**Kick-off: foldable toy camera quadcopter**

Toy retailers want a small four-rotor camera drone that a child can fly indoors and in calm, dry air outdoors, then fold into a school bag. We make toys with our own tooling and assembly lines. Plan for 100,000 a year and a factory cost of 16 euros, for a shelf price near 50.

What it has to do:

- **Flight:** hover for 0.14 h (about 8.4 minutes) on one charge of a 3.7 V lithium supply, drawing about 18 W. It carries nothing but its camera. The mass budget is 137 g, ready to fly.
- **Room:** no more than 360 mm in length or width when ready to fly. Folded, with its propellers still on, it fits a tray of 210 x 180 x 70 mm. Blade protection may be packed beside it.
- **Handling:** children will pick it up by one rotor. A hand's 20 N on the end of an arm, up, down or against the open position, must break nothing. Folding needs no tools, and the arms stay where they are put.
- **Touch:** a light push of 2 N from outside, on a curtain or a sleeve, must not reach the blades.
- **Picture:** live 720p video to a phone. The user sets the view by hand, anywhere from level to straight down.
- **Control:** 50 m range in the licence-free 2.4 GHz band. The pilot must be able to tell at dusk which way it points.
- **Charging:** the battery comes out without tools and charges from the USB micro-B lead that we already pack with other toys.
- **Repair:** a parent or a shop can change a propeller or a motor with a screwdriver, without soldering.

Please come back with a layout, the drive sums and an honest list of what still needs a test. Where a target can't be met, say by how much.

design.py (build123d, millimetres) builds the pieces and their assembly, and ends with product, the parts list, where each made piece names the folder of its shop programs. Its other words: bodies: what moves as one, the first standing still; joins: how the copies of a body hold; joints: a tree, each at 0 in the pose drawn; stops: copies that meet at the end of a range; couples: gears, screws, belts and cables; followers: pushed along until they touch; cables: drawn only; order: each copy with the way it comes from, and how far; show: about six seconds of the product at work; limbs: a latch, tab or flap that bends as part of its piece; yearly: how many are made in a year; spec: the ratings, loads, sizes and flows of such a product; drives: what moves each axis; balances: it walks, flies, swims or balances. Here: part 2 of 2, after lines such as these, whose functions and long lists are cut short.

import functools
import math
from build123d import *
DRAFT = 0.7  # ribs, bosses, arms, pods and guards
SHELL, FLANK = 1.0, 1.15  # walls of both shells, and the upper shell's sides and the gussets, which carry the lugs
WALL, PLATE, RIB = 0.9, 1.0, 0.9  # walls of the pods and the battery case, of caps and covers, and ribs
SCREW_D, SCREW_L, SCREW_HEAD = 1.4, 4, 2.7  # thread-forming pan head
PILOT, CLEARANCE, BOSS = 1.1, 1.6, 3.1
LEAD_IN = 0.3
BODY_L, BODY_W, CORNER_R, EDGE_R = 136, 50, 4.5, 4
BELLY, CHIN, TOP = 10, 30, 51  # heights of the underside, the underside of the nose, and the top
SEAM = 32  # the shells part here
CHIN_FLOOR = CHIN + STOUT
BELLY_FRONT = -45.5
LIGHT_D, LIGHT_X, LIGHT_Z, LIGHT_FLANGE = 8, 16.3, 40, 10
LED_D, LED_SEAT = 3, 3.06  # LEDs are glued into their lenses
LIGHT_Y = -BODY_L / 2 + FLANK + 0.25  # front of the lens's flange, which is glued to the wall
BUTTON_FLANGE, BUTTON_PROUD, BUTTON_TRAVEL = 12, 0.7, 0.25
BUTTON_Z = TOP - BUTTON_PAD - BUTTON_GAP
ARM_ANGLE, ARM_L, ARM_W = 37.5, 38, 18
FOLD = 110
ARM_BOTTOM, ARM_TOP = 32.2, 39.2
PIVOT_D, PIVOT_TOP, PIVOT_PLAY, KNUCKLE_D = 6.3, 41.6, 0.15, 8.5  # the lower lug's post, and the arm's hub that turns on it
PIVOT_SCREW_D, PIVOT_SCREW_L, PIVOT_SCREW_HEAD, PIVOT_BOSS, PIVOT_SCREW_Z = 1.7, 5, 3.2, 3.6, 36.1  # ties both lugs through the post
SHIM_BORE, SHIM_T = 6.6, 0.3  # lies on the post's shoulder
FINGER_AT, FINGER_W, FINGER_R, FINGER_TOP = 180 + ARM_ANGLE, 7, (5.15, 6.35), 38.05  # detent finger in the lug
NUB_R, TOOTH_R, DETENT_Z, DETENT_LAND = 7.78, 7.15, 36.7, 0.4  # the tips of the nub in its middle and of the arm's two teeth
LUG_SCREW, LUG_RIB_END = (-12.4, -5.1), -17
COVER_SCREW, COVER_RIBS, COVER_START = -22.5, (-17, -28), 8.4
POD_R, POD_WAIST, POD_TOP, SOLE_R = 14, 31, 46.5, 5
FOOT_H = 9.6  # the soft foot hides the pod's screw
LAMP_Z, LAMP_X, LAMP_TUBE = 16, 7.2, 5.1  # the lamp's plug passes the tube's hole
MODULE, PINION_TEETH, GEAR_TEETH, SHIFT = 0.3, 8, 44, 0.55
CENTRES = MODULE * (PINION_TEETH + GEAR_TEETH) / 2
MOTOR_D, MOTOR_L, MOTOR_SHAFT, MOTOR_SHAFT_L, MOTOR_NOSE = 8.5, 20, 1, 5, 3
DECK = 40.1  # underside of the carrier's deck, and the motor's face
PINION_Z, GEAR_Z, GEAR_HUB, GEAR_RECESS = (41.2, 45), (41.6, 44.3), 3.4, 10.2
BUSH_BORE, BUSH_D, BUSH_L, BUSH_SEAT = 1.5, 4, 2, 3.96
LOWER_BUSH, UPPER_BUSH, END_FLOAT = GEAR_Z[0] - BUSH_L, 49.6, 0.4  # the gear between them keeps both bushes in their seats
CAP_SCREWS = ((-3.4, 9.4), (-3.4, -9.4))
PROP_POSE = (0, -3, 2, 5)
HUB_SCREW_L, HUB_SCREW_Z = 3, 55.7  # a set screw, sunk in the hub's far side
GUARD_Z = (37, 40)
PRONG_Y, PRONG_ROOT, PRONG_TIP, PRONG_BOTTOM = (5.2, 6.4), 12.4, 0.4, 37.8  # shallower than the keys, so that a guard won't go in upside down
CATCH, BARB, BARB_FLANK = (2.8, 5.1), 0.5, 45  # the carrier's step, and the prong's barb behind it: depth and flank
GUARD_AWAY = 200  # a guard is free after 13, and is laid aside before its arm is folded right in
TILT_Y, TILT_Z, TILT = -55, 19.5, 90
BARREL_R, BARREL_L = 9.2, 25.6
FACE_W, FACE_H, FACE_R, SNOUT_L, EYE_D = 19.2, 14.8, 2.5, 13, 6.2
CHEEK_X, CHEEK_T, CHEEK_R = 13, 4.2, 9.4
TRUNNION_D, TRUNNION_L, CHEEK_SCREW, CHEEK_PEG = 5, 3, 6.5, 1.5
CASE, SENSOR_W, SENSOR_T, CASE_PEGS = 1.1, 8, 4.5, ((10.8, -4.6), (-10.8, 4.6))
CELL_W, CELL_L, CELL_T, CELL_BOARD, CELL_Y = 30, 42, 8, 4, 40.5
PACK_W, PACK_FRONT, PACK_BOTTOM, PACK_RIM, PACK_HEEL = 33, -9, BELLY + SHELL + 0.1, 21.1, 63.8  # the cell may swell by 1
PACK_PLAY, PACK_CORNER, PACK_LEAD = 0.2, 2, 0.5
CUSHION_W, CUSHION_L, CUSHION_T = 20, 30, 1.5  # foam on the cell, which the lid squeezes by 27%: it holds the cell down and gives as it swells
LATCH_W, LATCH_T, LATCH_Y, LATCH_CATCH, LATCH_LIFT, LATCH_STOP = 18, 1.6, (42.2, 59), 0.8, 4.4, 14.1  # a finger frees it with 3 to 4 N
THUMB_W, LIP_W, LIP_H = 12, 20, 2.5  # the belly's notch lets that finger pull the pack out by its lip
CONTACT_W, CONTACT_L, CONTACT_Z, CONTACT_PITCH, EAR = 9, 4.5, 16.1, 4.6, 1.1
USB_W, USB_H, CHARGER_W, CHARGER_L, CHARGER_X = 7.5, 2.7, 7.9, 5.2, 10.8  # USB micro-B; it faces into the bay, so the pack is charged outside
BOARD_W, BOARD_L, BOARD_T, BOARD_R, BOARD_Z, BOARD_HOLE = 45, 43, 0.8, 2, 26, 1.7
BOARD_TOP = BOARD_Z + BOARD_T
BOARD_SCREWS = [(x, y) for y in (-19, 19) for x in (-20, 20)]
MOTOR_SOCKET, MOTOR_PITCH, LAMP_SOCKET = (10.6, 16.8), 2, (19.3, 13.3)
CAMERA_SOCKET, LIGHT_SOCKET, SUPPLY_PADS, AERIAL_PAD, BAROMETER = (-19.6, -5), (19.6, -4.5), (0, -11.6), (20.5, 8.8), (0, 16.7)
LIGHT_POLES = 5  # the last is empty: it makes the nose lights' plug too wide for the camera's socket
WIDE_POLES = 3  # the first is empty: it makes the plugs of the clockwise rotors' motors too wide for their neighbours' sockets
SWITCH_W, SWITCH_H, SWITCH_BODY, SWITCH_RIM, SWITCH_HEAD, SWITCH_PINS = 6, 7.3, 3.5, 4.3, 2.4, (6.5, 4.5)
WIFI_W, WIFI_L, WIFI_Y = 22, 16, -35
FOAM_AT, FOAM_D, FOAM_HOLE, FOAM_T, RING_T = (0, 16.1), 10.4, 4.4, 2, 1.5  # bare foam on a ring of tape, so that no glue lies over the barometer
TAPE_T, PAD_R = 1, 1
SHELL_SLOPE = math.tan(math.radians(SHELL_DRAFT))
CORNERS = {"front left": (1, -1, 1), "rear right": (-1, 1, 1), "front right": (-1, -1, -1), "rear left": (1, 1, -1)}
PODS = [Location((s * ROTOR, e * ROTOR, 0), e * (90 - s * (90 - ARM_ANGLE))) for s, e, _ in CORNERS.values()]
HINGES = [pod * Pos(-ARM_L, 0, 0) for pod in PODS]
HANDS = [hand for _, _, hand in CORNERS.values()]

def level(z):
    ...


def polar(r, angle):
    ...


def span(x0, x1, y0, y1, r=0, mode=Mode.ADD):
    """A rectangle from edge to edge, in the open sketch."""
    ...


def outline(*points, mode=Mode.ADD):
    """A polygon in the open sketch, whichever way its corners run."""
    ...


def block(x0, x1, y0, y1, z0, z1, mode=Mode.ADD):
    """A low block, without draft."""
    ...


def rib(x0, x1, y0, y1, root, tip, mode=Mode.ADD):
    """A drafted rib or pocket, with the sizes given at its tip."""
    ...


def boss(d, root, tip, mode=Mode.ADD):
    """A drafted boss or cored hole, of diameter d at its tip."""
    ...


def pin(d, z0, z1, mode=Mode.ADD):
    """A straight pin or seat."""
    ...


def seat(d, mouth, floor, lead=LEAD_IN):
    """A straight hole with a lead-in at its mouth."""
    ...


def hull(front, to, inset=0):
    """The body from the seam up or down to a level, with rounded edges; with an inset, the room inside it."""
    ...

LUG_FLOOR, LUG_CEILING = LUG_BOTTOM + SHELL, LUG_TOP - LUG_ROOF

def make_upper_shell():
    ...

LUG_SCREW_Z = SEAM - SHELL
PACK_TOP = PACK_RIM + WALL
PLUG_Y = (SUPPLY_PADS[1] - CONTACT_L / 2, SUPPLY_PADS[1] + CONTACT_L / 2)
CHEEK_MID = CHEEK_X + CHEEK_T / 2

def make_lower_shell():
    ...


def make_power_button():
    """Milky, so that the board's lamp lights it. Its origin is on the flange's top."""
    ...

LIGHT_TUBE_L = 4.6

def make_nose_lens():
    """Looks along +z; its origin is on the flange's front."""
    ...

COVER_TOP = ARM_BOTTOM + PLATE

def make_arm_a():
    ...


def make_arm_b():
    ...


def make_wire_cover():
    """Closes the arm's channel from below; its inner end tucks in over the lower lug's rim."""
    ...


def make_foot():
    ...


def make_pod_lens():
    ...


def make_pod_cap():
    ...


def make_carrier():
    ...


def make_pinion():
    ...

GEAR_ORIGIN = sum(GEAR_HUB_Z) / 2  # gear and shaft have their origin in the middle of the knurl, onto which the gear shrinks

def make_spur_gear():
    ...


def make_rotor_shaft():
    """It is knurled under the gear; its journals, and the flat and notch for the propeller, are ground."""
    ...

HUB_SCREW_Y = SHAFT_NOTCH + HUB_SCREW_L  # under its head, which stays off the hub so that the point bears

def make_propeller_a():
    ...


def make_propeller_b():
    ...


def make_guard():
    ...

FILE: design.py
# ---- Camera. Its pieces look along +z and tilt about x

def barrel_half(way, inset=0):
    with BuildPart() as part:
        with BuildSketch(Plane.YZ):
            Circle(BARREL_R - inset)
        extrude(amount=BARREL_L, both=True)
        with BuildSketch():
            span(inset - BARREL_L / 2, BARREL_L / 2 - inset, -2 * BARREL_R, 2 * BARREL_R)
        extrude(amount=way * (BARREL_R + 1), taper=DRAFT, mode=Mode.INTERSECT)
    return part.part


def trunnions(way):
    with BuildPart() as part:
        with BuildSketch(Plane.YZ):
            Circle(TRUNNION_D / 2)
        extrude(amount=BARREL_L / 2 + TRUNNION_L, both=True)
        chamfer(part.edges().filter_by(GeomType.CIRCLE), LEAD_IN)
        split(bisect_by=Plane.XY, keep=Keep.TOP if way > 0 else Keep.BOTTOM)
    return part.part


def case_bosses(way):
    with BuildPart() as part:
        with Locations(*CASE_PEGS):
            boss(3.4, way * BARREL_R, 0)
        add(barrel_half(way, CASE / 2), mode=Mode.INTERSECT)
    return part.part


STOP_PEG_T = 2


@functools.cache
def make_camera_front():
    mouth = SNOUT_L - CASE
    with BuildPart() as case:
        add([barrel_half(1), trunnions(1)])
        for side in (-1, 1):  # pegs that run between the cheeks' stops
            block(side * (BARREL_L / 2 - 0.5), side * (BARREL_L / 2 + 2), 5.2, 7.4, 0, STOP_PEG_T)
        with BuildSketch(level(mouth)):
            RectangleRounded(FACE_W, FACE_H, FACE_R)
        extrude(amount=-mouth, taper=-DRAFT)
        add(barrel_half(1, CASE), mode=Mode.SUBTRACT)
        with BuildSketch(level(mouth)):
            RectangleRounded(FACE_W - 2 * CASE, FACE_H - 2 * CASE, FACE_R - CASE)
        extrude(amount=-mouth, taper=-DRAFT, mode=Mode.SUBTRACT)
        add(case_bosses(1))
        with Locations(*CASE_PEGS):
            seat(1.5, 0, 3, 0.2)
    return case.part


@functools.cache
def make_camera_back():
    with BuildPart() as case:
        add([barrel_half(-1), trunnions(-1)])
        add(barrel_half(-1, CASE), mode=Mode.SUBTRACT)
        add(case_bosses(-1))
        with Locations(*CASE_PEGS):
            pin(1.4, 0, 2.6)
        chamfer(case.edges().group_by(Axis.Z)[-1], 0.2)
        block(-1.3, 1.3, -7.4, 7.4, -BARREL_R, -1, Mode.SUBTRACT)  # the cable stays put while this slot passes it
    return case.part


@functools.cache
def make_camera_bezel():
    back = SNOUT_L - CASE
    with BuildPart() as bezel:
        with BuildSketch(level(back)):
            RectangleRounded(FACE_W, FACE_H, FACE_R)
            Circle(EYE_D / 2, mode=Mode.SUBTRACT)
        extrude(amount=CASE)
        with BuildSketch(level(back)):  # a pocket for the module, whose ribs centre the bezel in the snout
            Rectangle(SENSOR_W + 0.1 + 2 * CASE, SENSOR_W + 0.1 + 2 * CASE)
            with GridLocations(0, 6, 1, 2):
                Rectangle(FACE_W - 2 * CASE - 0.1, CASE)
            Rectangle(CASE, FACE_H - 2 * CASE - 0.1)
            Rectangle(SENSOR_W + 0.1, SENSOR_W + 0.1, mode=Mode.SUBTRACT)
        extrude(amount=-2)
    return bezel.part


def cheek_holes():
    """For the screw and the peg that hold a cheek under the nose."""
    with BuildPart() as holes:
        for x, d, depth in ((CHEEK_SCREW, PILOT, SCREW_L), (CHEEK_PEG, 1.6, 2.3)):
            with BuildSketch(Plane.XZ.offset(TILT_Z - CHIN)):
                with Locations((x, CHEEK_T / 2)):
                    Circle(d / 2)
            extrude(amount=depth)
    return holes.part


@functools.cache
def make_left_cheek():
    """Its x points to the tail, y up, and z outward along the tilt axis."""
    pad, inside = CHIN - TILT_Z, CHEEK_T - CASE
    with BuildPart() as cheek:
        with BuildSketch():
            Circle(CHEEK_R)
            span(0, CHEEK_R, -CHEEK_R, CHEEK_R)
        extrude(amount=CHEEK_T, taper=DRAFT)
        fillet(cheek.edges().group_by(Axis.Z)[-1], 1)
        with BuildSketch():
            Circle(CHEEK_R - CASE)
            span(0, CHEEK_R - CASE, CASE - CHEEK_R, CHEEK_R - CASE)
        extrude(amount=inside, taper=DRAFT, mode=Mode.SUBTRACT)
        boss(8.6, inside, 0)
        rib(CHEEK_SCREW - BOSS / 2, CHEEK_R - 0.5, 4.4, CHEEK_R - 0.5, inside, 0)
        with BuildSketch():  # the pad that bears on the nose
            span(CHEEK_PEG - 1.7, CHEEK_SCREW + BOSS / 2, CHEEK_R - 0.9, pad)
        extrude(amount=CHEEK_T - 0.3, taper=DRAFT)
        block(0, CASE, 4, CHEEK_R - 0.5, 0.2, inside)  # stop, level
        block(0.5 - CHEEK_R, -3.4, -STOP_PEG_T - CASE, -STOP_PEG_T, 0.2, inside)  # stop, looking down
        pin(TRUNNION_D + 0.2, 0, inside, Mode.SUBTRACT)
        seat(6.6, 0, 1.3, 0.2)  # squeezes a 5 x 1 O-ring by 20%, for friction
        add(cheek_holes(), mode=Mode.SUBTRACT)
    return cheek.part


@functools.cache
def make_right_cheek():
    with BuildPart() as cheek:
        add(make_left_cheek())
        mirror(about=Plane.XY, mode=Mode.REPLACE)
    return cheek.part


# ---- Battery

def pack(inset=0):
    """The battery case, whose heel continues the body's rounded tail; with an inset, the room inside it."""
    with BuildPart() as part:
        with BuildSketch(Plane.YZ):
            floor, heel, nose = PACK_BOTTOM + inset, PACK_HEEL + PACK_PLAY + inset, PACK_FRONT + inset
            outline((nose, floor + PACK_LEAD), (nose + 2 * PACK_LEAD, floor), (heel, floor), (heel, BELLY - 1), (BODY_L, BELLY - 1), (BODY_L, PACK_RIM), (nose - 1, PACK_RIM))
        extrude(amount=PACK_W, both=True)
        add(hull(BELLY_FRONT, BELLY, inset), mode=Mode.INTERSECT)
        with BuildSketch(level(PACK_RIM)):
            span(inset - PACK_W / 2, PACK_W / 2 - inset, PACK_FRONT + inset, BODY_L, PACK_CORNER - inset)
        extrude(amount=BELLY - 1 - PACK_RIM, taper=DRAFT, mode=Mode.INTERSECT)
    return part.part


SOCKET_BOTTOM = CONTACT_Z - 3
USB_Z, CHARGER_T = PACK_RIM - USB_H, 0.8
CHARGER_Y = (PACK_FRONT + WALL + 0.1, PACK_FRONT + WALL + 0.1 + CHARGER_L)


def socket_notches():
    """For the power socket and the USB socket, which fill them."""
    with BuildPart() as part:
        rib(-CONTACT_W / 2 - 0.03, CONTACT_W / 2 + 0.03, PACK_FRONT - 1, PACK_FRONT + CONTACT_L, PACK_RIM + 1, SOCKET_BOTTOM)
        rib(CHARGER_X - USB_W / 2 - 0.03, CHARGER_X + USB_W / 2 + 0.03, PACK_FRONT - 1, PACK_FRONT + 2, PACK_RIM + 1, USB_Z)
    return part.part


@functools.cache
def make_battery_tray():
    floor = PACK_BOTTOM + WALL
    with BuildPart() as tray:
        add(pack())
        add(pack(WALL), mode=Mode.SUBTRACT)
        with BuildPart(mode=Mode.PRIVATE) as ribs:
            rib(-PACK_W / 2, PACK_W / 2, CELL_Y + 0.4, LATCH_Y[0] - 0.15, floor, PACK_RIM)  # shuts the cell's room off from the latch, and stiffens the latch's root
            for side in (-1, 1):
                edge, back = CONTACT_W / 2 + 1.2, PACK_FRONT + 2.2  # a slot for the socket's flange keeps it off the cell
                rib(side * edge, side * (edge + RIB), PACK_FRONT, back + RIB, floor, PACK_RIM)
                rib(side * (edge - 1), side * (edge + RIB), back, back + RIB, floor, PACK_RIM)
                rib(side * (CHARGER_X + 1.5), side * PACK_W / 2, CHARGER_Y[1] + 0.1, CHARGER_Y[1] + 0.1 + RIB, floor, PACK_RIM)  # stops the cell; the left one backs the charger
            rib(CHARGER_X + 1.5, CHARGER_X + 1.5 + RIB, PACK_FRONT, CHARGER_Y[1] + 0.1 + RIB, floor, USB_Z - CHARGER_T)  # under the charger
            block(-CONTACT_W / 2, CONTACT_W / 2, PACK_FRONT, PACK_FRONT + CONTACT_L, floor, SOCKET_BOTTOM)
        add(ribs.part & pack(WALL / 2))
        add(socket_notches(), mode=Mode.SUBTRACT)
        with BuildSketch(level(PACK_BOTTOM)):  # frees the latch
            span(-LATCH_W / 2 - 1, LATCH_W / 2 + 1, LATCH_Y[0], LATCH_Y[1] + 1)
        extrude(amount=WALL, mode=Mode.SUBTRACT)
        with BuildSketch(Plane.YZ):  # the latch: a tongue whose barb is also its button
            barb, back, root = BELLY + SHELL - LATCH_CATCH, PACK_BOTTOM + LATCH_T, CELL_Y + 0.5
            outline((root, PACK_BOTTOM), (LATCH_Y[1] - 5, PACK_BOTTOM), (LATCH_Y[1] - 2.5, barb), (LATCH_Y[1], barb), (LATCH_Y[1], back), (root, back))
        extrude(amount=LATCH_W / 2, both=True)
        heel = PACK_HEEL + PACK_PLAY
        rib(-LIP_W / 2, LIP_W / 2, heel + 0.05, heel + 1.25, BELLY + WALL / 2, BELLY - LIP_H)  # the lip to pull it by
    return tray.part


@functools.cache
def make_battery_lid():
    tail = BODY_L / 2 - (SEAM - PACK_RIM) * SHELL_SLOPE
    with BuildPart() as lid:
        with BuildSketch(level(PACK_RIM)) as plan:
            span(-PACK_W / 2, PACK_W / 2, PACK_FRONT, tail)
            fillet(plan.vertices().group_by(Axis.Y)[0], PACK_CORNER)
        extrude(amount=WALL)
        with BuildSketch(Plane.YZ):  # lead-in
            outline((PACK_FRONT, PACK_TOP - PACK_LEAD), (PACK_FRONT + 3 * PACK_LEAD, PACK_TOP), (PACK_FRONT, PACK_TOP))
        extrude(amount=PACK_W, both=True, mode=Mode.SUBTRACT)
        edge = PACK_W / 2 - WALL - 0.1
        for side in (-1, 1):  # tongues locate it for welding
            for y0, y1 in ((CELL_Y - CELL_L + 0.2, CELL_Y - CELL_L + 3.5), (tail - 5, tail - WALL - 0.1)):
                block(side * (edge - RIB), side * edge, y0, y1, PACK_RIM - 1, PACK_RIM)
        with BuildPart(mode=Mode.PRIVATE) as stop:  # keeps a finger from overbending the latch
            rib(-edge, edge, LATCH_Y[1] - 1 - RIB, LATCH_Y[1] - 1, PACK_RIM, LATCH_STOP)
            with BuildSketch(Plane.XZ):
                outline((-LATCH_W / 2, PACK_RIM), (-3, LATCH_STOP), (3, LATCH_STOP), (LATCH_W / 2, PACK_RIM))
            extrude(amount=-BODY_L, mode=Mode.INTERSECT)
        add(stop.part)
    return lid.part


# ---- Boards and pads

@functools.cache
def make_flight_board():
    with BuildPart() as board:
        with BuildSketch():
            RectangleRounded(BOARD_W, BOARD_L, BOARD_R)
            with Locations(*BOARD_SCREWS):
                Circle(BOARD_HOLE / 2, mode=Mode.SUBTRACT)
            with GridLocations(*SWITCH_PINS, 2, 2):
                Circle(0.55, mode=Mode.SUBTRACT)
            with Locations(AERIAL_PAD):
                Circle(0.35, mode=Mode.SUBTRACT)
            with Locations(SUPPLY_PADS):
                with GridLocations(CONTACT_PITCH, 0, 2, 1):
                    Circle(0.575, mode=Mode.SUBTRACT)
        extrude(amount=BOARD_T)
    return board.part


def make_barometer_ring():
    with BuildPart() as ring:
        pin(FOAM_D, 0, RING_T)
        pin(FOAM_HOLE, 0, RING_T, Mode.SUBTRACT)
    return ring.part


def make_barometer_foam():
    with BuildPart() as foam:
        pin(FOAM_D, 0, FOAM_T)
    return foam.part


def make_cell_cushion():
    with BuildPart() as cushion:
        with BuildSketch():
            RectangleRounded(CUSHION_W, CUSHION_L, PAD_R)
        extrude(amount=CUSHION_T)
    return cushion.part


def make_tape_pad():
    with BuildPart() as pad:
        with BuildSketch():
            RectangleRounded(WIFI_W - 4, WIFI_L - 4, PAD_R)
        extrude(amount=TAPE_T)
    return pad.part


# ---- Bought parts

def make_screw(d=SCREW_D, length=SCREW_L, head=SCREW_HEAD):
    high = 0.83 * d
    with BuildPart() as screw:
        with BuildSketch(Plane.XZ):
            outline((0, -length), (0.15, -length), (d / 2, 0.8 * d - length), (d / 2, 0), (head / 2, 0), (head / 2, 0.48 * d), (0.35 * head, high), (0, high))
        revolve(axis=Axis.Z)
        with BuildSketch(level(high)):
            Rectangle(d, d / 4)
            Rectangle(d / 4, d)
        extrude(amount=-d / 2, mode=Mode.SUBTRACT)
    return screw.part


def make_motor_can():
    with BuildPart() as can:
        pin(MOTOR_D, -MOTOR_L, 0)
        fillet(can.edges().group_by(Axis.Z)[-1], 0.4)
        pin(MOTOR_NOSE, 0, 0.5)
        pin(MOTOR_D - 1, -MOTOR_L, 0.4 - MOTOR_L, Mode.SUBTRACT)
        pin(MOTOR_SHAFT + 0.06, 2 - MOTOR_L, 0.5, Mode.SUBTRACT)
    return can.part


def make_motor_shaft():
    with BuildPart() as shaft:
        pin(MOTOR_SHAFT, 3 - MOTOR_L, MOTOR_SHAFT_L)
        chamfer(shaft.edges().group_by(Axis.Z)[-1], 0.1)
    return shaft.part


def make_bush():
    with BuildPart() as bush:
        pin(BUSH_D, 0, BUSH_L)
        pin(BUSH_BORE, 0, BUSH_L, Mode.SUBTRACT)
        chamfer(bush.edges().filter_by(GeomType.CIRCLE), 0.12)
    return bush.part


def make_shim():
    with BuildPart() as shim:
        pin(KNUCKLE_D, 0, SHIM_T)
        pin(SHIM_BORE, 0, SHIM_T, Mode.SUBTRACT)
    return shim.part


def make_o_ring():
    with BuildPart() as ring:
        Torus(TRUNNION_D / 2 + 0.5, 0.5)
    return ring.part


LED_LEGS, LED_PITCH = 1, 2.5


def make_led():
    """Its legs are cropped and soldered to leads."""
    with BuildPart() as led:
        pin(LED_D, 1, 3.7)
        with Locations((0, 0, 3.7)):
            Sphere(LED_D / 2)
        pin(3.8, 0, 1)
        for x in (-LED_PITCH / 2, LED_PITCH / 2):
            block(x - 0.25, x + 0.25, -0.25, 0.25, -LED_LEGS, 0)
    return led.part


def make_cell():
    """Its far end is at y = 0; the taped protection board is at +y."""
    with BuildPart() as cell:
        block(-CELL_W / 2, CELL_W / 2, 0, CELL_L - CELL_BOARD, 0, CELL_T)
        fillet(cell.edges().filter_by(Axis.Y), 0.3 * CELL_T)
        block(0.75 - CELL_W / 2, CELL_W / 2 - 0.75, CELL_L - CELL_BOARD, CELL_L, 0.8, CELL_T - 0.8)
    return cell.part


def make_battery_socket():
    with BuildPart() as socket:
        block(-CONTACT_W / 2, CONTACT_W / 2, PACK_FRONT, PACK_FRONT + CONTACT_L, SOCKET_BOTTOM, PACK_RIM)
        block(-CONTACT_W / 2 - 1, CONTACT_W / 2 + 1, PACK_FRONT + WALL + 0.15, PACK_FRONT + 2, SOCKET_BOTTOM, PACK_RIM)
        for x, high in ((-CONTACT_PITCH / 2, 1.5), (CONTACT_PITCH / 2, 1.9)):  # unequal blades key it
            block(x - 0.33, x + 0.33, PACK_FRONT, PACK_FRONT + 3.8, CONTACT_Z - high - 0.1, CONTACT_Z + high + 0.1, Mode.SUBTRACT)
    return socket.part


def make_battery_plug():
    """Stands by its ears in the shell's pocket, with its two solder tails in the flight board."""
    tip = PACK_FRONT + 3.5
    with BuildPart() as plug:
        block(-CONTACT_W / 2, CONTACT_W / 2, *PLUG_Y, SOCKET_BOTTOM, BOARD_Z)
        block(-CONTACT_W / 2 - EAR, CONTACT_W / 2 + EAR, PLUG_Y[0], PLUG_Y[0] + EAR, SOCKET_BOTTOM, CONTACT_Z + 3)
        for x, high in ((-CONTACT_PITCH / 2, 1.5), (CONTACT_PITCH / 2, 1.9)):
            block(x - 0.3, x + 0.3, PLUG_Y[1], tip, CONTACT_Z - high, CONTACT_Z + high)
            block(x - 0.3, x + 0.3, SUPPLY_PADS[1] - 0.45, SUPPLY_PADS[1] + 0.45, BOARD_Z, BOARD_TOP + 1)
        chamfer(plug.edges().group_by(Axis.Y)[-1].filter_by(Axis.X), 0.6)
    return plug.part


def make_charger():
    """A small board with a USB micro-B socket on top, and its chip below."""
    with BuildPart() as charger:
        block(CHARGER_X - CHARGER_W / 2, CHARGER_X + CHARGER_W / 2, *CHARGER_Y, USB_Z - CHARGER_T, USB_Z)
        block(CHARGER_X - USB_W / 2, CHARGER_X + USB_W / 2, PACK_FRONT, PACK_FRONT + 5.5, USB_Z, PACK_RIM)
        block(CHARGER_X - 3.45, CHARGER_X + 3.45, PACK_FRONT, PACK_FRONT + 3.5, USB_Z + 0.45, USB_Z + 2.3, Mode.SUBTRACT)
        block(CHARGER_X - 2.5, CHARGER_X + 2.5, PACK_FRONT + 0.8, PACK_FRONT + 3.5, USB_Z + 1.4, USB_Z + 2)
        block(CHARGER_X - 2.4, CHARGER_X + 0.6, CHARGER_Y[0] + 0.5, CHARGER_Y[0] + 3.3, USB_Z - CHARGER_T - 1, USB_Z - CHARGER_T)
    return charger.part


def make_switch_body():
    side, leg = SWITCH_W / 2, SWITCH_PINS[0] / 2
    with BuildPart() as body:
        block(-side, side, -side, side, 0, SWITCH_BODY)
        pin(3.7, SWITCH_BODY - 1.3, SWITCH_BODY, Mode.SUBTRACT)
        for x in (-1, 1):
            for y in (-SWITCH_PINS[1] / 2, SWITCH_PINS[1] / 2):
                block(x * (leg - 0.15), x * (leg + 0.15), y - 0.35, y + 0.35, -3.5, 1.3)
                block(x * (side - 0.3), x * leg, y - 0.35, y + 0.35, 1, 1.3)
    return body.part


def make_switch_plunger():
    with BuildPart() as plunger:
        pin(3.5, SWITCH_BODY - 0.8, SWITCH_RIM)
        block(-SWITCH_HEAD / 2, SWITCH_HEAD / 2, -SWITCH_HEAD / 2, SWITCH_HEAD / 2, SWITCH_RIM, SWITCH_H)
    return plunger.part


def make_motor_socket(poles=2):
    """Molex Pico-Lock 205338, open toward +y; an empty third pole lies on the +x side of the two in use."""
    extra = (poles - 2) * MOTOR_PITCH
    with BuildPart() as socket:
        block(-4, 4 + extra, -3.4, 4.2, 0, 2)
        block(-2.98, 2.98 + extra, -1.2, 4.2, 0.32, 1.68, Mode.SUBTRACT)
    return socket.part


MOTOR_PLUG_END = 6


def make_motor_plug(poles=2):
    extra = (poles - 2) * MOTOR_PITCH
    with BuildPart() as plug:
        block(-3, 3 + extra, -1.2, 4.2, 0.3, 1.7)
        block(-3.5, 3.5 + extra, 4.2, MOTOR_PLUG_END, 0.1, 2)
    return plug.part


def make_small_socket(poles=4):
    """JST BM02B-, BM04B- or BM05B-SRSS-TB, open upward."""
    half = poles / 2 + 1
    with BuildPart() as socket:
        block(-half, half, -1, 1.9, 0, 4.25)
        block(0.52 - half, half - 0.52, -0.48, 1.38, 1, 4.25, Mode.SUBTRACT)
    return socket.part


SMALL_PLUG_TOP = 6.3


def make_small_plug(poles=4):
    half = poles / 2 + 1
    with BuildPart() as plug:
        block(0.5 - half, half - 0.5, -0.5, 1.4, 1, 4.25)
        block(-half, half, -0.9, 1.8, 4.25, SMALL_PLUG_TOP)
    return plug.part


def make_camera_module():
    with BuildPart() as module:
        block(-SENSOR_W / 2, SENSOR_W / 2, -SENSOR_W / 2, SENSOR_W / 2, SNOUT_L - CASE - SENSOR_T, SNOUT_L - CASE)
        pin(EYE_D - 0.1, SNOUT_L - CASE, SNOUT_L - 0.1)
        pin(2.4, SNOUT_L - 0.4, SNOUT_L, Mode.SUBTRACT)
    return module.part


def make_barometer():
    with BuildPart() as sensor:
        block(-1.25, 1.25, -1, 1, 0, 0.95)
        with Locations((0.7, 0.5)):
            pin(0.3, 0.7, 0.95, Mode.SUBTRACT)  # its port
    return sensor.part


def make_aerial():
    """A quarter wave of stiff wire, soldered into the flight board and bent over."""
    with BuildPart() as aerial:
        with BuildLine(Plane.XZ):
            FilletPolyline((0, -BOARD_T - 0.5), (0, 11), (-21, 11), radius=2)
        with BuildSketch(level(-BOARD_T - 0.5)):
            Circle(0.3)
        sweep()
    return aerial.part


def make_wifi_board():
    with BuildPart() as board:
        block(-WIFI_W / 2, WIFI_W / 2, -WIFI_L / 2, WIFI_L / 2, 0, 0.8)
        block(-1, 9, -6, 6, 0.8, 2.4)  # shield can
        for y in (-4, 4):  # sockets for the camera and the flight board
            block(-9, -3, y - 1.5, y + 1.5, 0.8, 3.8)
    return board.part


# ---- Places

HUBS = [Location(pod.position, turn) for pod, turn in zip(PODS, PROP_POSE)]
CAMERA = Location((0, TILT_Y, TILT_Z), (90, 0, 0))
CHEEKS = [Plane((side * CHEEK_X, TILT_Y, TILT_Z), x_dir=(0, 1, 0), z_dir=(1, 0, 0)).location for side in (1, -1)]
LIGHTS = [Location((side * LIGHT_X, LIGHT_Y, LIGHT_Z), (90, 0, 0)) for side in (1, -1)]
LAMP = Plane((LAMP_X - 1, 0, LAMP_Z), x_dir=(0, 1, 0), z_dir=(1, 0, 0)).location
MOTOR_SOCKETS = [Location((s * MOTOR_SOCKET[0], e * MOTOR_SOCKET[1], BOARD_TOP), 90 - 90 * e) for s, e, _ in CORNERS.values()]
LAMP_SOCKETS = [Location((s * LAMP_SOCKET[0], e * LAMP_SOCKET[1], BOARD_TOP), -90 * s) for s, e, _ in CORNERS.values()]
CAMERA_PORT, LIGHT_PORT = (Location((*place, BOARD_TOP), 90) for place in (CAMERA_SOCKET, LIGHT_SOCKET))
WIFI_Z, CELL_Z = BELLY + SHELL + TAPE_T, PACK_BOTTOM + WALL
HEAD_DOWN = Rot(180, 0, 0)
HERE = Location()

if __name__ == "__main__":
    screw, can, motor_shaft, bush, led = make_screw(), make_motor_can(), make_motor_shaft(), make_bush(), make_led()
    pivot_screw, hub_screw, shim, o_ring = make_screw(PIVOT_SCREW_D, PIVOT_SCREW_L, PIVOT_SCREW_HEAD), make_screw(length=HUB_SCREW_L), make_shim(), make_o_ring()
    motor_socket, motor_plug, lamp_socket, lamp_plug = make_motor_socket(), make_motor_plug(), make_small_socket(2), make_small_plug(2)
    wide_socket, wide_plug = make_motor_socket(WIDE_POLES), make_motor_plug(WIDE_POLES)
    small_socket, small_plug, light_socket, light_plug = make_small_socket(), make_small_plug(), make_small_socket(LIGHT_POLES), make_small_plug(LIGHT_POLES)
    assembly = Compound(children=[
        HERE * make_lower_shell(),  # Lower shell-1
        HERE * make_upper_shell(),  # Upper shell-1
        Pos(0, 0, BUTTON_Z) * make_power_button(),  # Power button-1
        *[light * make_nose_lens() for light in LIGHTS],  # Nose lens
        *[light * Pos(0, 0, -LIGHT_TUBE_L - 1) * led for light in LIGHTS],  # White LED
        *[pod * make_arm_a() for pod in PODS[:2]],  # Arm A
        *[pod * make_arm_b() for pod in PODS[2:]],  # Arm B
        *[pod * make_wire_cover() for pod in PODS],  # Wire cover
        *[pod * make_foot() for pod in PODS],  # Foot
        *[pod * make_pod_lens() for pod in PODS[::3]],  # Red lens
        *[pod * make_pod_lens() for pod in PODS[1:3]],  # Green lens
        *[pod * LAMP * led for pod in PODS[::3]],  # Red LED
        *[pod * LAMP * led for pod in PODS[1:3]],  # Green LED
        *[pod * make_pod_cap() for pod in PODS],  # Pod cap
        *[pod * make_carrier() for pod in PODS],  # Carrier
        *[pod * Pos(0, 0, LOWER_BUSH) * bush for pod in PODS],  # Bush
        *[pod * Pos(0, 0, UPPER_BUSH) * bush for pod in PODS],  # Bush
        *[pod * Pos(CENTRES, 0, DECK) * can for pod in PODS],  # Motor can

        *[pod * Pos(CENTRES, 0, DECK) * motor_shaft for pod in PODS],  # Motor shaft
        *[pod * Location((CENTRES, 0, 0), 180 / PINION_TEETH) * make_pinion() for pod in PODS],  # Pinion
        *[pod * Pos(0, 0, GEAR_ORIGIN) * make_spur_gear() for pod in PODS],  # Spur gear
        *[place * Pos(0, 0, GEAR_ORIGIN) * make_rotor_shaft() for place in HUBS],  # Rotor shaft
        *[place * make_propeller_a() for place in HUBS[:2]],  # Propeller A
        *[place * make_propeller_b() for place in HUBS[2:]],  # Propeller B
        *[pod * make_guard() for pod in PODS],  # Guard
        *[hinge * Pos(0, 0, ARM_BOTTOM) * shim for hinge in HINGES],  # Shim
        CAMERA * make_camera_front(),  # Camera front-1
        CAMERA * make_camera_back(),  # Camera back-1
        CAMERA * make_camera_bezel(),  # Camera bezel-1
        CAMERA * make_camera_module(),  # Camera module-1
        CHEEKS[0] * make_left_cheek(),  # Left cheek-1
        CHEEKS[1] * make_right_cheek(),  # Right cheek-1
        *[cheek * Pos(0, 0, side * 0.7) * o_ring for cheek, side in zip(CHEEKS, (1, -1))],  # O-ring
        HERE * make_battery_tray(),  # Battery tray-1
        HERE * make_battery_lid(),  # Battery lid-1
        Location((0, CELL_Y, CELL_Z), 180) * make_cell(),  # Cell-1
        Pos(0, CELL_Y - (CELL_L - CELL_BOARD) / 2, CELL_Z + CELL_T) * make_cell_cushion(),  # Cell cushion-1
        HERE * make_battery_socket(),  # Battery socket-1
        HERE * make_charger(),  # Charger-1
        HERE * make_battery_plug(),  # Battery plug-1
        Pos(0, 0, BOARD_Z) * make_flight_board(),  # Flight board-1
        Pos(0, 0, BOARD_TOP) * make_switch_body(),  # Switch body-1
        Pos(0, 0, BOARD_TOP) * make_switch_plunger(),  # Switch plunger-1
        Pos(*AERIAL_PAD, BOARD_TOP) * make_aerial(),  # Aerial-1
        Pos(*BAROMETER, BOARD_TOP) * make_barometer(),  # Barometer-1
        Pos(*FOAM_AT, BOARD_TOP) * make_barometer_ring(),  # Barometer ring-1
        Pos(*FOAM_AT, BOARD_TOP + RING_T) * make_barometer_foam(),  # Barometer foam-1
        *[place * motor_socket for place in MOTOR_SOCKETS[:2]],  # Motor socket
        *[place * wide_socket for place in MOTOR_SOCKETS[2:]],  # Wide motor socket
        *[place * motor_plug for place in MOTOR_SOCKETS[:2]],  # Motor plug
        *[place * wide_plug for place in MOTOR_SOCKETS[2:]],  # Wide motor plug
        *[place * lamp_socket for place in LAMP_SOCKETS],  # Lamp socket
        *[place * lamp_plug for place in LAMP_SOCKETS],  # Lamp plug
        CAMERA_PORT * small_socket,  # Small socket-1
        CAMERA_PORT * small_plug,  # Small plug-1
        LIGHT_PORT * light_socket,  # Light socket-1
        LIGHT_PORT * light_plug,  # Light plug-1
        Pos(0, WIFI_Y, WIFI_Z - TAPE_T) * make_tape_pad(),  # Tape pad-1
        Pos(0, WIFI_Y, WIFI_Z) * make_wifi_board(),  # Wi-Fi board-1
        *[pod * Pos(*place, DECK) * HEAD_DOWN * screw for pod in PODS for place in CAP_SCREWS],  # Cap screw
        *[pod * Pos(0, 0, FOOT_H) * HEAD_DOWN * screw for pod in PODS],  # Pod screw
        *[pod * Pos(COVER_SCREW, 0, ARM_BOTTOM) * HEAD_DOWN * screw for pod in PODS],  # Cover screw
        *[hinge * Pos(LUG_SCREW[0], hand * LUG_SCREW[1], LUG_SCREW_Z) * HEAD_DOWN * screw for hinge, hand in zip(HINGES, HANDS)],  # Hinge screw
        *[hinge * Pos(0, 0, PIVOT_SCREW_Z) * HEAD_DOWN * pivot_screw for hinge in HINGES],  # Pivot screw
        *[place * Location((0, HUB_SCREW_Y, HUB_SCREW_Z), (-90, 0, 0)) * hub_screw for place in HUBS],  # Hub screw
        *[Pos(*place, BOARD_TOP) * screw for place in BOARD_SCREWS],  # Board screw
        *[Pos(side * CHEEK_MID, TILT_Y + CHEEK_SCREW, CHIN_FLOOR) * screw for side in (1, -1)],  # Cheek screw
    ])


def at(place, *point):
    return [round(v, 3) for v in (place * Pos(*point)).position]


def toward(place, *way):
    return [round(v, 4) for v in ((place * Pos(*way)).position - place.position).normalized()]


def via(body, place, point, way):
    return [body, at(place, *point), toward(place, *way)]


def wire(d, colour, *through):
    return {"d": d, "finish": colour + " plastic", "through": list(through)}


def moulded(folder, material="ABS", finish="#303030 plastic", **more):
    return {"folder": folder, "material": material, "finish": finish, **more}


def bought(name, finish, grams, material="nylon and tinned brass"):
    return {"bought": name, "finish": finish, "grams": grams, "material": material}


def tapping(d, length):
    return {"bought": f"TAPPING {d}x{length}", "finish": "blackened steel"}


def put(*copies, way=None, travel=30):
    return {"put": list(copies), **({"from": list(way), "travel": travel} if way else {})}


def four(name):
    return [f"{name}-{n}" for n in (1, 2, 3, 4)]


UP, DOWN = (0, 0, 1), (0, 0, -1)
RATIO = GEAR_TEETH / PINION_TEETH
# By calculation a rotor hovers on 39 g at 4,900 rpm and 1.46 A, 90% of the motor's rated current, and the motor then loses 1.2 W.
# Full throttle lifts 61 g on a charged cell, held there by the 2.2 A limit, 57 g at 3.7 V and 53 g at 3.5 V: 1.55, 1.45 and 1.35 times the weight, with guards and leads.
# These sums allow 0.04 ohm in the cell and 0.08 ohm in each motor's leads, switch and shunt. The motor has the low-resistance winding of its size
MOTOR_RATED, MOTOR_PEAK, MOTOR_RPM, MESH_EFFICIENCY = 0.00097, 0.00135, 36000, 0.88  # N m at 1.62 A and 2.2 A; rpm at 1.62 A and 3.2 V
MOTOR = "coreless motor 8.5 x 20, shaft 1, 3.0 to 3.7 V, 14500 rpm a volt, 0.45 ohm"
HAND_FORCE = 20  # N on a pod: up, down, and against the open stop
SWITCH = "tactile switch 6 x 6 x 7.3, through-hole, square head, 1.6 N"
NAMES = list(CORNERS)
ARMS = ["Arm A-1", "Arm A-2", "Arm B-1", "Arm B-2"]
PROPELLERS = ["Propeller A-1", "Propeller A-2", "Propeller B-1", "Propeller B-2"]
SOCKETS = ["Motor socket-1", "Motor socket-2", "Wide motor socket-1", "Wide motor socket-2"]
PLUGS = ["Motor plug-1", "Motor plug-2", "Wide motor plug-1", "Wide motor plug-2"]
COLOURS = [("Red", 1), ("Green", 1), ("Green", 2), ("Red", 2)]

bodies = {"frame": ["Lower shell-1"]}
joins, joints, stops, couples, limbs, followers, drives, cables, order = ([] for _ in range(9))

for k, (name, pod, hinge, hand, arm, propeller) in enumerate(zip(NAMES, PODS, HINGES, HANDS, ARMS, PROPELLERS)):
    n, (colour, copy) = k + 1, COLOURS[k]
    lens, lamp, outward = f"{colour} lens-{copy}", f"{colour} LED-{copy}", toward(pod, 1, 0, 0)
    carrier, cap, can, guard = f"Carrier-{n}", f"Pod cap-{n}", f"Motor can-{n}", f"Guard-{n}"
    pinion, gear, shaft, motor_axle = f"Pinion-{n}", f"Spur gear-{n}", f"Rotor shaft-{n}", f"Motor shaft-{n}"
    cap_screws = [f"Cap screw-{2 * n - 1}", f"Cap screw-{2 * n}"]
    link = f"{name} arm"
    bodies[link] = [arm, f"Wire cover-{n}", f"Foot-{n}", lens, lamp, cap, carrier, f"Bush-{n}", f"Bush-{n + 4}", can, *cap_screws, f"Pod screw-{n}", f"Cover screw-{n}"]
    bodies[f"{name} rotor"] = [shaft, gear, propeller, f"Hub screw-{n}"]
    bodies[f"{name} motor"] = [motor_axle, pinion]
    bodies[f"{name} guard"] = [guard]
    # The pod's window traps the motor, the cap the pinion, and the gear the bushes; the foot sits on ribs
    joins += [[f"Bush-{n}", carrier, "press"], [f"Bush-{n + 4}", cap, "press"], [can, carrier, "press"], [pinion, motor_axle, "press"], [gear, shaft, "overmould"],
              [f"Foot-{n}", arm, "press"], [lens, arm, "glue"], [lamp, lens, "glue"]]
    joints += [
        {"name": f"{name} fold", "type": "hinge", "on": "frame", "moves": link, "at": at(hinge, 0, 0, (ARM_BOTTOM + ARM_TOP) / 2), "axis": [0, 0, hand], "range": [0, FOLD],
         "holds_by": ["Lower shell-1", arm], "after": {f"{name} guard": GUARD_AWAY}},
        {"name": f"{name} rotor", "type": "hinge", "on": link, "moves": f"{name} rotor", "at": at(pod, 0, 0, GEAR_Z[0]), "axis": [0, 0, hand]},
        {"name": f"{name} motor", "type": "hinge", "on": link, "moves": f"{name} motor", "at": at(pod, CENTRES, 0, DECK), "axis": [0, 0, hand]},
        {"name": f"{name} guard", "type": "slide", "on": link, "moves": f"{name} guard", "at": at(pod, POD_R, 0, sum(GUARD_Z) / 2), "axis": outward, "range": [0, GUARD_AWAY], "comes_out": True,
         "holds_by": [guard, carrier]},
    ]
    stops += [{"joint": f"{name} fold", "at": end, "between": [arm, "Upper shell-1"]} for end in (0, FOLD)]
    couples.append({"follows": f"{name} motor", "drive": f"{name} rotor", "ratio": -RATIO, "between": [pinion, gear]})
    drives.append({"joint": f"{name} rotor", "by": [can, motor_axle], "rated": round(MOTOR_RATED * RATIO * MESH_EFFICIENCY, 4),
                   "peak": round(MOTOR_PEAK * RATIO * MESH_EFFICIENCY, 4), "speed": round(MOTOR_RPM * 6 / RATIO, -2)})

    # The detent finger bends inward about its root as a tooth passes
    finger, root = hinge * Rot(0, 0, hand * FINGER_AT), LUG_FLOOR + 0.1
    corners = [at(finger, FINGER_R[0] - 0.2, -FINGER_W / 2 - 0.2, root), at(finger, NUB_R + 0.1, FINGER_W / 2 + 0.2, FINGER_TOP + 0.2)]
    limbs.append({"name": f"{name} detent", "of": "Lower shell-1", "at": at(finger, sum(FINGER_R) / 2, 0, root),
                  "box": [list(map(min, *corners)), list(map(max, *corners))], "axis": toward(finger, 0, -1, 0), "range": [0, 5]})
    followers.append({"joint": f"{name} detent", "between": [f"{name} detent", arm], "toward": -1})

    # The guard's prongs bend outward as their barbs pass the carrier's steps
    for side, which in ((1, "left"), (-1, "right")):
        prong = f"{name} guard, {which} prong"
        ys = sorted((side * (CATCH[1] - BARB - 0.2), side * (PRONG_Y[1] + 0.4)))
        limbs.append({"name": prong, "of": guard, "box": [[PRONG_TIP - 0.5, ys[0], PRONG_BOTTOM - 0.2], [PRONG_ROOT, ys[1], GUARD_Z[1] + 0.2]],
                      "at": at(pod, PRONG_ROOT, side * sum(PRONG_Y) / 2, sum(GUARD_Z) / 2), "axis": [0, 0, -side], "range": [0, 3.5]})
        followers.append({"joint": prong, "between": [prong, carrier], "toward": -1})

    # Motor and lamp each come with two leads and a plug of their own. The leads go round the carrier, along the open channel,
    # down beside the hub, round the post on the side to which the arm folds, and through the lug; folding slackens them.
    # Every motor's plug has plus on its first pin in use: red on the clockwise motors of arms A, whose pair takes half a twist before the plug, and white on the anticlockwise ones of arms B
    run, lug_run = (ARM_TOP - WALL + COVER_TOP) / 2, LUG_FLOOR + 1
    for side in (-1, 1):
        motor_start = [via(link, pod, (CENTRES, side * 1.7, DECK - MOTOR_L + 0.4), DOWN), via(link, pod, (5.6, side * 3.4, 17.7), (-0.8, side * 0.6, 0)),
                       via(link, pod, (-1, side * 4.6, 21.5), (-0.7, -side * 0.1, 0.7)), via(link, pod, (-8.5, side * 1.3, 32.5), (-0.55, -side * 0.25, 0.8))]
        lamp_start = [via(link, pod, (LAMP_X - 1 - LED_LEGS, side * LED_PITCH / 2, LAMP_Z), (-1, 0, 0)), via(link, pod, (0, side * 3.2, LAMP_Z + 0.6), (-1, 0, 0.3)),
                      via(link, pod, (-6, side * 3.6, 25), (-0.35, 0, 0.94)), via(link, pod, (-9, side * 2.1, 32.5), (-0.5, -side * 0.25, 0.8))]
        twist = [via("frame", hinge, (-37, 2.5 + side * 0.3, lug_run - 1 + side * 0.8), (-1, -0.25, -0.2))] if hand > 0 else []
        motor_end = [*twist, via("frame", MOTOR_SOCKETS[k], (hand * side * MOTOR_PITCH / 2, MOTOR_PLUG_END, 1), (0, -1, 0))]
        lamp_end = [via("frame", hinge, (-38, hand * 5.5 + side * 0.4, SEAM + 3), (-0.8, hand * 0.5, 0.3)), via("frame", LAMP_SOCKETS[k], (side * 0.5, 0.45, SMALL_PLUG_TOP), DOWN)]
        lead = ({-1: "blue", 1: "red"} if hand > 0 else {-1: "white", 1: "black"})[side]
        for d, shade, start, lane, end in ((0.8, lead, motor_start, 0.45, motor_end), (0.5, {-1: "red", 1: "black"}[side], lamp_start, 1.2, lamp_end)):
            y, r = side * lane, 6.2 + hand * side * lane
            cables.append(wire(d, shade, *start,
                               via(link, pod, (-POD_R, y, run), (-1, 0, 0)),
                               via(link, pod, (COVER_SCREW, y + side * 2, run), (-1, 0, 0)),
                               via(link, hinge, (ARM_L + COVER_RIBS[1], y, run), (-1, 0, -0.3)),
                               via(link, hinge, (*polar(r, hand * 45), lug_run), (*polar(1, hand * 135), 0)),
                               via("frame", hinge, (-11, hand * 5.2 + y, lug_run), (-1, 0, 0)),
                               via("frame", hinge, (-28, hand * 4.5 + y, lug_run), (-1, 0, 0)),
                               *end))

    order += [
        {"group": f"{name} motor", "steps": [put(can, motor_axle), put(pinion, way=UP, travel=8)]},
        {"group": f"{name} gear", "steps": [put(shaft), put(gear, way=UP, travel=18)]},  # the gear is moulded round the shaft, not pushed on
        {"group": f"{name} cap", "steps": [put(cap), put(f"Bush-{n + 4}", way=DOWN, travel=15)]},
        {"group": f"{name} gearbox", "steps": [put(carrier), put(f"Bush-{n}", way=UP, travel=18), put(f"@{name} motor", way=DOWN, travel=40), put(f"@{name} gear", way=UP, travel=22),
                                               put(f"@{name} cap", way=UP, travel=20), put(*cap_screws, way=DOWN, travel=40)]},
        {"group": f"{name} lamp", "steps": [put(lens), put(lamp, way=toward(pod, -1, 0, 0), travel=10)]},
        {"group": link, "steps": [put(arm), put(f"@{name} lamp", way=outward, travel=15), put(f"@{name} gearbox", way=UP, travel=40), put(f"Pod screw-{n}", way=DOWN, travel=15),
                                  put(f"Foot-{n}", way=DOWN, travel=10), put(f"Wire cover-{n}", way=DOWN, travel=10), put(f"Cover screw-{n}", way=DOWN, travel=12)]},
    ]

bodies["camera"] = ["Camera front-1", "Camera back-1", "Camera bezel-1", "Camera module-1"]
bodies["battery"] = ["Battery tray-1", "Battery lid-1", "Cell-1", "Cell cushion-1", "Battery socket-1", "Charger-1"]
bodies["button"] = ["Power button-1", "Switch plunger-1"]
joins += [["Camera back-1", "Camera front-1", "glue"], ["Camera bezel-1", "Camera front-1", "glue"], ["Camera module-1", "Camera bezel-1", "glue"],
          ["Battery lid-1", "Battery tray-1", "weld"], ["Cell cushion-1", "Cell-1", "glue"], ["Battery plug-1", "Flight board-1", "solder"],
          ["Power button-1", "Switch plunger-1", "press"], ["Switch body-1", "Flight board-1", "solder"],
          ["Barometer ring-1", "Flight board-1", "glue"], ["Barometer foam-1", "Barometer ring-1", "glue"],
          ["Aerial-1", "Flight board-1", "solder"], ["Barometer-1", "Flight board-1", "solder"],
          ["Tape pad-1", "Lower shell-1", "glue"], ["Wi-Fi board-1", "Tape pad-1", "glue"]]
for n in (1, 2):
    joins += [[f"Nose lens-{n}", "Upper shell-1", "glue"], [f"White LED-{n}", f"Nose lens-{n}", "glue"]]
for socket, plug in zip(SOCKETS + four("Lamp socket") + ["Small socket-1", "Light socket-1"], PLUGS + four("Lamp plug") + ["Small plug-1", "Light plug-1"]):
    joins += [[socket, "Flight board-1", "solder"], [plug, socket, "press"]]
joints += [
    {"name": "camera tilt", "type": "hinge", "on": "frame", "moves": "camera", "at": [0, TILT_Y, TILT_Z], "axis": [1, 0, 0], "range": [0, TILT], "holds_by": ["O-ring-1", "Camera front-1"]},
    {"name": "battery", "type": "slide", "on": "frame", "moves": "battery", "at": [0, 30, CONTACT_Z], "axis": [0, 1, 0], "range": [0, 80], "comes_out": True, "after": {"battery latch": LATCH_LIFT},
     "holds_by": ["Battery tray-1", "Lower shell-1"]},
    {"name": "power button", "type": "slide", "on": "frame", "moves": "button", "at": [0, 0, TOP], "axis": [0, 0, -1], "range": [0, BUTTON_TRAVEL]},
]
stops += [{"joint": "camera tilt", "at": end, "between": ["Camera front-1", cheek]} for end in (0, TILT) for cheek in ("Left cheek-1", "Right cheek-1")]
limbs.append({"name": "battery latch", "of": "Battery tray-1", "box": [[-LATCH_W / 2 - 0.4, LATCH_Y[0] + 0.2, BELLY], [LATCH_W / 2 + 0.4, LATCH_Y[1] + 0.4, PACK_BOTTOM + LATCH_T + 0.3]],
              "at": [0, LATCH_Y[0] + 0.2, PACK_BOTTOM + LATCH_T / 2], "axis": [1, 0, 0], "range": [0, LATCH_LIFT]})

order += [
    {"group": "eye", "steps": [put("Camera bezel-1"), put("Camera module-1", way=(0, 1, 0), travel=10)]},
    {"group": "camera", "steps": [put("Camera front-1"), put("@eye", way=(0, -1, 0), travel=12), put("Camera back-1", way=(0, 1, 0), travel=12),
                                  put("O-ring-1", way=(1, 0, 0), travel=8), put("O-ring-2", way=(-1, 0, 0), travel=8),
                                  put("Left cheek-1", way=(1, 0, 0), travel=10), put("Right cheek-1", way=(-1, 0, 0), travel=10)]},
    {"group": "flight board", "steps": [put("Flight board-1"), put(*SOCKETS, *four("Lamp socket"), "Small socket-1", "Light socket-1", "Barometer-1", way=UP, travel=10),
                                        put("Switch body-1", "Switch plunger-1", "Aerial-1", way=UP, travel=10), put("Battery plug-1", way=DOWN, travel=10),
                                        put("Barometer ring-1", "Power button-1", way=UP, travel=10), put("Barometer foam-1", way=UP, travel=10)]},
    {"group": "upper shell", "steps": [put("Upper shell-1"), put("Nose lens-1", "Nose lens-2", way=(0, 1, 0), travel=10), put("White LED-1", "White LED-2", way=(0, 1, 0), travel=10)]},
    {"group": "battery", "steps": [put("Battery tray-1"), put("Cell-1", way=UP, travel=15), put("Cell cushion-1", "Battery socket-1", "Charger-1", way=UP, travel=15), put("Battery lid-1", way=UP, travel=10)]},
    put("Lower shell-1"),
    put("@camera", way=DOWN, travel=25),
    put("Cheek screw-1", "Cheek screw-2", way=UP, travel=15),
    put("Tape pad-1", way=UP),
    put("Wi-Fi board-1", way=UP),
    put("@flight board", way=UP),
    put(*four("Board screw"), way=UP),
    put(*four("Shim"), way=UP, travel=15),
    *[put(f"@{name} arm", way=UP, travel=20) for name in NAMES],
    *[put(plug, way=toward(place, 0, 1, 0), travel=6) for plug, place in zip(PLUGS, MOTOR_SOCKETS)],
    put(*four("Lamp plug"), "Small plug-1", "Light plug-1", way=UP, travel=10),
    put("@upper shell", way=UP),
    put(*four("Pivot screw"), *four("Hinge screw"), way=DOWN, travel=25),
    put("@battery", way=(0, 1, 0), travel=85),
    put(*PROPELLERS, way=UP, travel=15),
    *[put(screw, way=toward(place, 0, 1, 0), travel=6) for screw, place in zip(four("Hub screw"), HUBS)],
    *[put(guard, way=toward(pod, 1, 0, 0), travel=18) for guard, pod in zip(four("Guard"), PODS)],
]

# Rails
#   CELL 3.7 V: the cell, 900 mAh, through its 12 A protection and the 10 A blade connector; 4.8 A in a hover, 9.3 A at most.
#     The battery is slid out and charged at 0.5 A by its own USB charger, which reads the cell's thermistor.
#   VBAT 3.7 V: CELL behind the main switch Q8, for motors, lamps and camera.
#   +2V8: the regulator U5 on the flight board, 30 mA, for processor U1, inertial sensor U2, barometer U3 and radio U4.
# Loads
#   Motors, 1.46 A each and 2.2 A peak: MOSFETs Q1 to Q4 (20 A) with flyback diodes and 20 milliohm shunts, the 6.5 A plugs J1 to J4 (pin 1 VBAT, pin 2 switched; on the three-way ones pins 2 and 3), leads of 0.8.
#   Pod lamps, 17 mA each at most: switch Q5, plugs J9 to J12, leads of 0.5. Nose lights: Q5 and the five-way plug J6.
#   Wi-Fi board and camera, 0.3 A: switch Q6 and the four-way plug J5, which also carries the serial line; the camera hangs on the Wi-Fi board.
# Stop: the power button SW1 toggles the latch U6, which opens Q8 and stops the regulator, whatever the processor and the MOSFETs do.
#   The processor holds each motor to 2.2 A by its shunt. It cuts all four on the transmitter's stop, when U2 feels a blow of 1.5 g sideways or 3 g up or down, and within 0.1 s when a blocked rotor,
#   which would take 6.5 A, stays at that limit on under half duty. The firmware for a blow and for a blocked rotor is still to be written
for side, shade in ((-1, "black"), (1, "red")):
    x = side * CONTACT_PITCH / 2
    cables.append(wire(1.3, shade, ["battery", [x, CELL_Y - CELL_L, CONTACT_Z], [0, -1, 0]], ["battery", [x, PACK_FRONT + CONTACT_L, CONTACT_Z], [0, -1, 0]]))
for x, shade in ((-2.5, "black"), (-1.2, "white"), (0.1, "red")):  # the charger's two leads, and the thermistor's between them
    cables.append(wire(0.5, shade, ["battery", [CHARGER_X + x, CHARGER_Y[1] - 1, USB_Z - CHARGER_T], DOWN], ["battery", [CHARGER_X + x, CELL_Y - CELL_L, CONTACT_Z - 1], [0, 1, 0]]))
for k, light in enumerate(LIGHTS):
    for side, shade in ((-1, "black"), (1, "red")):
        cables.append(wire(0.5, shade, via("frame", light, (side * LED_PITCH / 2, 0, -LIGHT_TUBE_L - 1 - LED_LEGS), DOWN),
                           ["frame", [LIGHT_SOCKET[0] - 4 - 4 * k + side * 0.6, -24, 43], [0.2 + 0.5 * k, 1, 0]],
                           via("frame", LIGHT_PORT, (0.5 - 2 * k - side * 0.5, 0.45, SMALL_PLUG_TOP), DOWN)))
for x in (-0.45, 0.45):
    cables.append(wire(0.8, "black", via("camera", CAMERA, (x, 0, SNOUT_L - CASE - SENSOR_T), DOWN), ["frame", [x, TILT_Y + 6, TILT_Z + 7], [0, 0.35, 1]],
                       ["frame", [x, BELLY_FRONT + 2, CHIN + 5.5], [0, 1, 0]], ["frame", [x - 6, WIFI_Y - 4, WIFI_Z + 3.8], DOWN]))
for pole, shade in zip((-1.5, -0.5, 0.5, 1.5), ("red", "black", "yellow", "white")):
    cables.append(wire(0.6, shade, ["frame", [pole - 6, WIFI_Y + 4, WIFI_Z + 3.8], UP], ["frame", [pole - 6, WIFI_Y + 4, CHIN + 2], UP],
                       ["frame", [pole - 12.5, -16, 42], [-0.5, 0.86, 0]], via("frame", CAMERA_PORT, (pole, 0.45, SMALL_PLUG_TOP), DOWN)))

spin = lambda degrees: {f"{name} rotor": degrees for name in NAMES}
fold = lambda a, b: {f"{name} fold": a if hand > 0 else b for name, hand in zip(NAMES, HANDS)}  # with the guards on, arms A and B fold in turn

product = {
    "name": "Folding toy camera quadcopter",
    "yearly": 100000,
    "pieces": {
        "Lower shell": moulded("lower_shell"),
        "Upper shell": moulded("upper_shell"),
        "Power button": moulded("power_button", "PC", "white plastic"),
        "Nose lens": moulded("nose_lens", "PC", "white plastic"),
        "Arm A": moulded("arm_a"),
        "Arm B": moulded("arm_b"),
        "Wire cover": moulded("wire_cover"),
        "Foot": moulded("foot", "TPE", "#383838 plastic"),
        "Red lens": moulded("pod_lens", "PC", "#e60000 plastic"),
        "Green lens": moulded("pod_lens", "PC", "#00dc00 plastic"),
        "Pod cap": moulded("pod_cap"),
        "Carrier": moulded("carrier", "PP-GF30"),
        "Pinion": moulded("pinion", "PA6", "white plastic"),
        "Spur gear": moulded("spur_gear", "acetal (POM)", "white plastic"),
        "Rotor shaft": {"folder": "rotor_shaft", "material": "stainless steel 304", "finish": "steel"},
        "Propeller A": moulded("propeller_a", "PP"),
        "Propeller B": moulded("propeller_b", "PP"),
        "Guard": moulded("guard"),
        "Camera front": moulded("camera_front"),
        "Camera back": moulded("camera_back"),
        "Camera bezel": moulded("camera_bezel", finish="#b4b4b8 plastic"),
        "Left cheek": moulded("left_cheek"),
        "Right cheek": moulded("right_cheek"),
        "Battery tray": moulded("battery_tray", "PP"),
        "Battery lid": moulded("battery_lid", "PP"),
        "Flight board": {"folder": "flight_board", "material": "FR4", "finish": "red plastic"},  # red solder mask
        "Barometer ring": {"folder": "barometer_ring", "material": "foam", "finish": "white foam"},
        "Barometer foam": {"folder": "barometer_foam", "material": "foam", "finish": "black foam"},
        "Cell cushion": {"folder": "cell_cushion", "material": "foam", "finish": "black foam"},
        "Tape pad": {"folder": "tape_pad", "material": "foam", "finish": "white foam"},
        "Motor can": bought(MOTOR, "nickel", 4.82, "steel, nickel plated"),  # 5 g with its shaft
        "Motor shaft": bought(MOTOR, "steel", 0.18, "stainless steel"),
        "Bush": bought("sintered bronze bush 1.5 x 4 x 2", "bronze", 0.14, "sintered bronze SINT-A50, oil-soaked"),
        "Shim": bought("acetal shim washer 6.6 x 8.5 x 0.3", "white plastic", 0.01, "acetal"),
        "O-ring": {"bought": "ORING 5x1"},
        "White LED": bought("white LED 3 mm, 20 mA, with leads", "clear", 0.08, "epoxy"),
        "Red LED": bought("red LED 3 mm, 20 mA, with leads", "clear", 0.08, "epoxy"),
        "Green LED": bought("green LED 3 mm, 20 mA, with leads", "clear", 0.08, "epoxy"),
        "Cell": bought("lithium pouch cell 803040, 3.7 V, 0.9 Ah, 25 C, with 12 A protection and thermistor", "aluminium", 19.3, "cell in aluminium foil"),
        "Battery socket": bought("battery blade socket, 2 poles, 10 A", "black plastic", 0.5),
        "Charger": bought("lithium charger circuit board, 1 cell, 0.5 A, with USB micro-B socket, lamp and thermistor input", "green plastic", 0.4, "FR4"),
        "Battery plug": bought("battery blade plug with ears, for circuit boards, 2 poles, 10 A", "black plastic", 0.7),
        "Switch body": bought(SWITCH, "black plastic", 0.25, "pa6"),
        "Switch plunger": bought(SWITCH, "grey plastic", 0.055, "pom"),
        "Motor socket": bought("Molex Pico-Lock 205338 socket, 2 poles, 6.5 A", "black plastic", 0.15),
        "Motor plug": bought("Molex Pico-Lock 205341 plug, 2 poles, 6.5 A", "black plastic", 0.12),
        "Wide motor socket": bought("Molex Pico-Lock 205338 socket, 3 poles, 6.5 A", "black plastic", 0.19),
        "Wide motor plug": bought("Molex Pico-Lock 205341 plug, 3 poles, 6.5 A", "black plastic", 0.15),
        "Lamp socket": bought("JST SH socket BM02B, 2 poles, 1 A", "white plastic", 0.05),
        "Lamp plug": bought("JST SH plug SHR-02V, 2 poles, 1 A", "white plastic", 0.03),
        "Small socket": bought("JST SH socket BM04B, 4 poles, 1 A", "white plastic", 0.08),
        "Small plug": bought("JST SH plug SHR-04V, 4 poles, 1 A", "white plastic", 0.06),
        "Light socket": bought("JST SH socket BM05B, 5 poles, 1 A", "white plastic", 0.09),
        "Light plug": bought("JST SH plug SHR-05V, 5 poles, 1 A", "white plastic", 0.06),
        "Camera module": bought("camera module 720p, 8 x 8, with lens and cable", "black plastic", 0.6, "plastic and glass"),
        "Barometer": bought("pressure sensor BMP280, LGA-8", "nickel", 0.01, "steel lid on laminate"),
        "Aerial": bought("wire aerial 2.4 GHz, 0.6 x 31", "tin", 0.08, "tinned copper"),
        "Wi-Fi board": bought("Wi-Fi video circuit board 2.4 GHz with printed aerial, 3.7 V 1 W", "green plastic", 1.6, "FR4"),
        "Pivot screw": tapping(PIVOT_SCREW_D, PIVOT_SCREW_L),
        "Hub screw": tapping(SCREW_D, HUB_SCREW_L),
        **{name: tapping(SCREW_D, SCREW_L) for name in ("Cap screw", "Pod screw", "Cover screw", "Hinge screw", "Board screw", "Cheek screw")},
    },
    "bodies": bodies,
    "joins": joins,
    "joints": joints,
    "stops": stops,
    "couples": couples,
    "limbs": limbs,
    "followers": followers,
    "drives": drives,
    "balances": True,
    "cables": cables,
    "order": order,
    "show": [
        {"move": {"power button": BUTTON_TRAVEL}, "seconds": 0.2},
        {"move": {"power button": 0}, "light": True, "seconds": 0.2},
        {"move": {**spin(1080), "camera tilt": TILT}, "seconds": 1.4, "steady": True},
        {"move": {**spin(2160), "camera tilt": 0}, "seconds": 1.4, "steady": True},
        {"move": fold(65, 0), "seconds": 0.8},
        {"move": fold(0, 65), "seconds": 1.2},
        {"move": fold(0, 0), "seconds": 1},
    ],
    "spec": {"grams": 137, "volts": 3.7, "watts": 18, "run_hours": 0.14,
             "loads": [{"on": ARMS[0], "newtons": HAND_FORCE, "way": list(way), "at": at(PODS[0], 0, 0, ARM_TOP)} for way in (UP, DOWN, toward(PODS[0], 0, -1, 0))]},
}
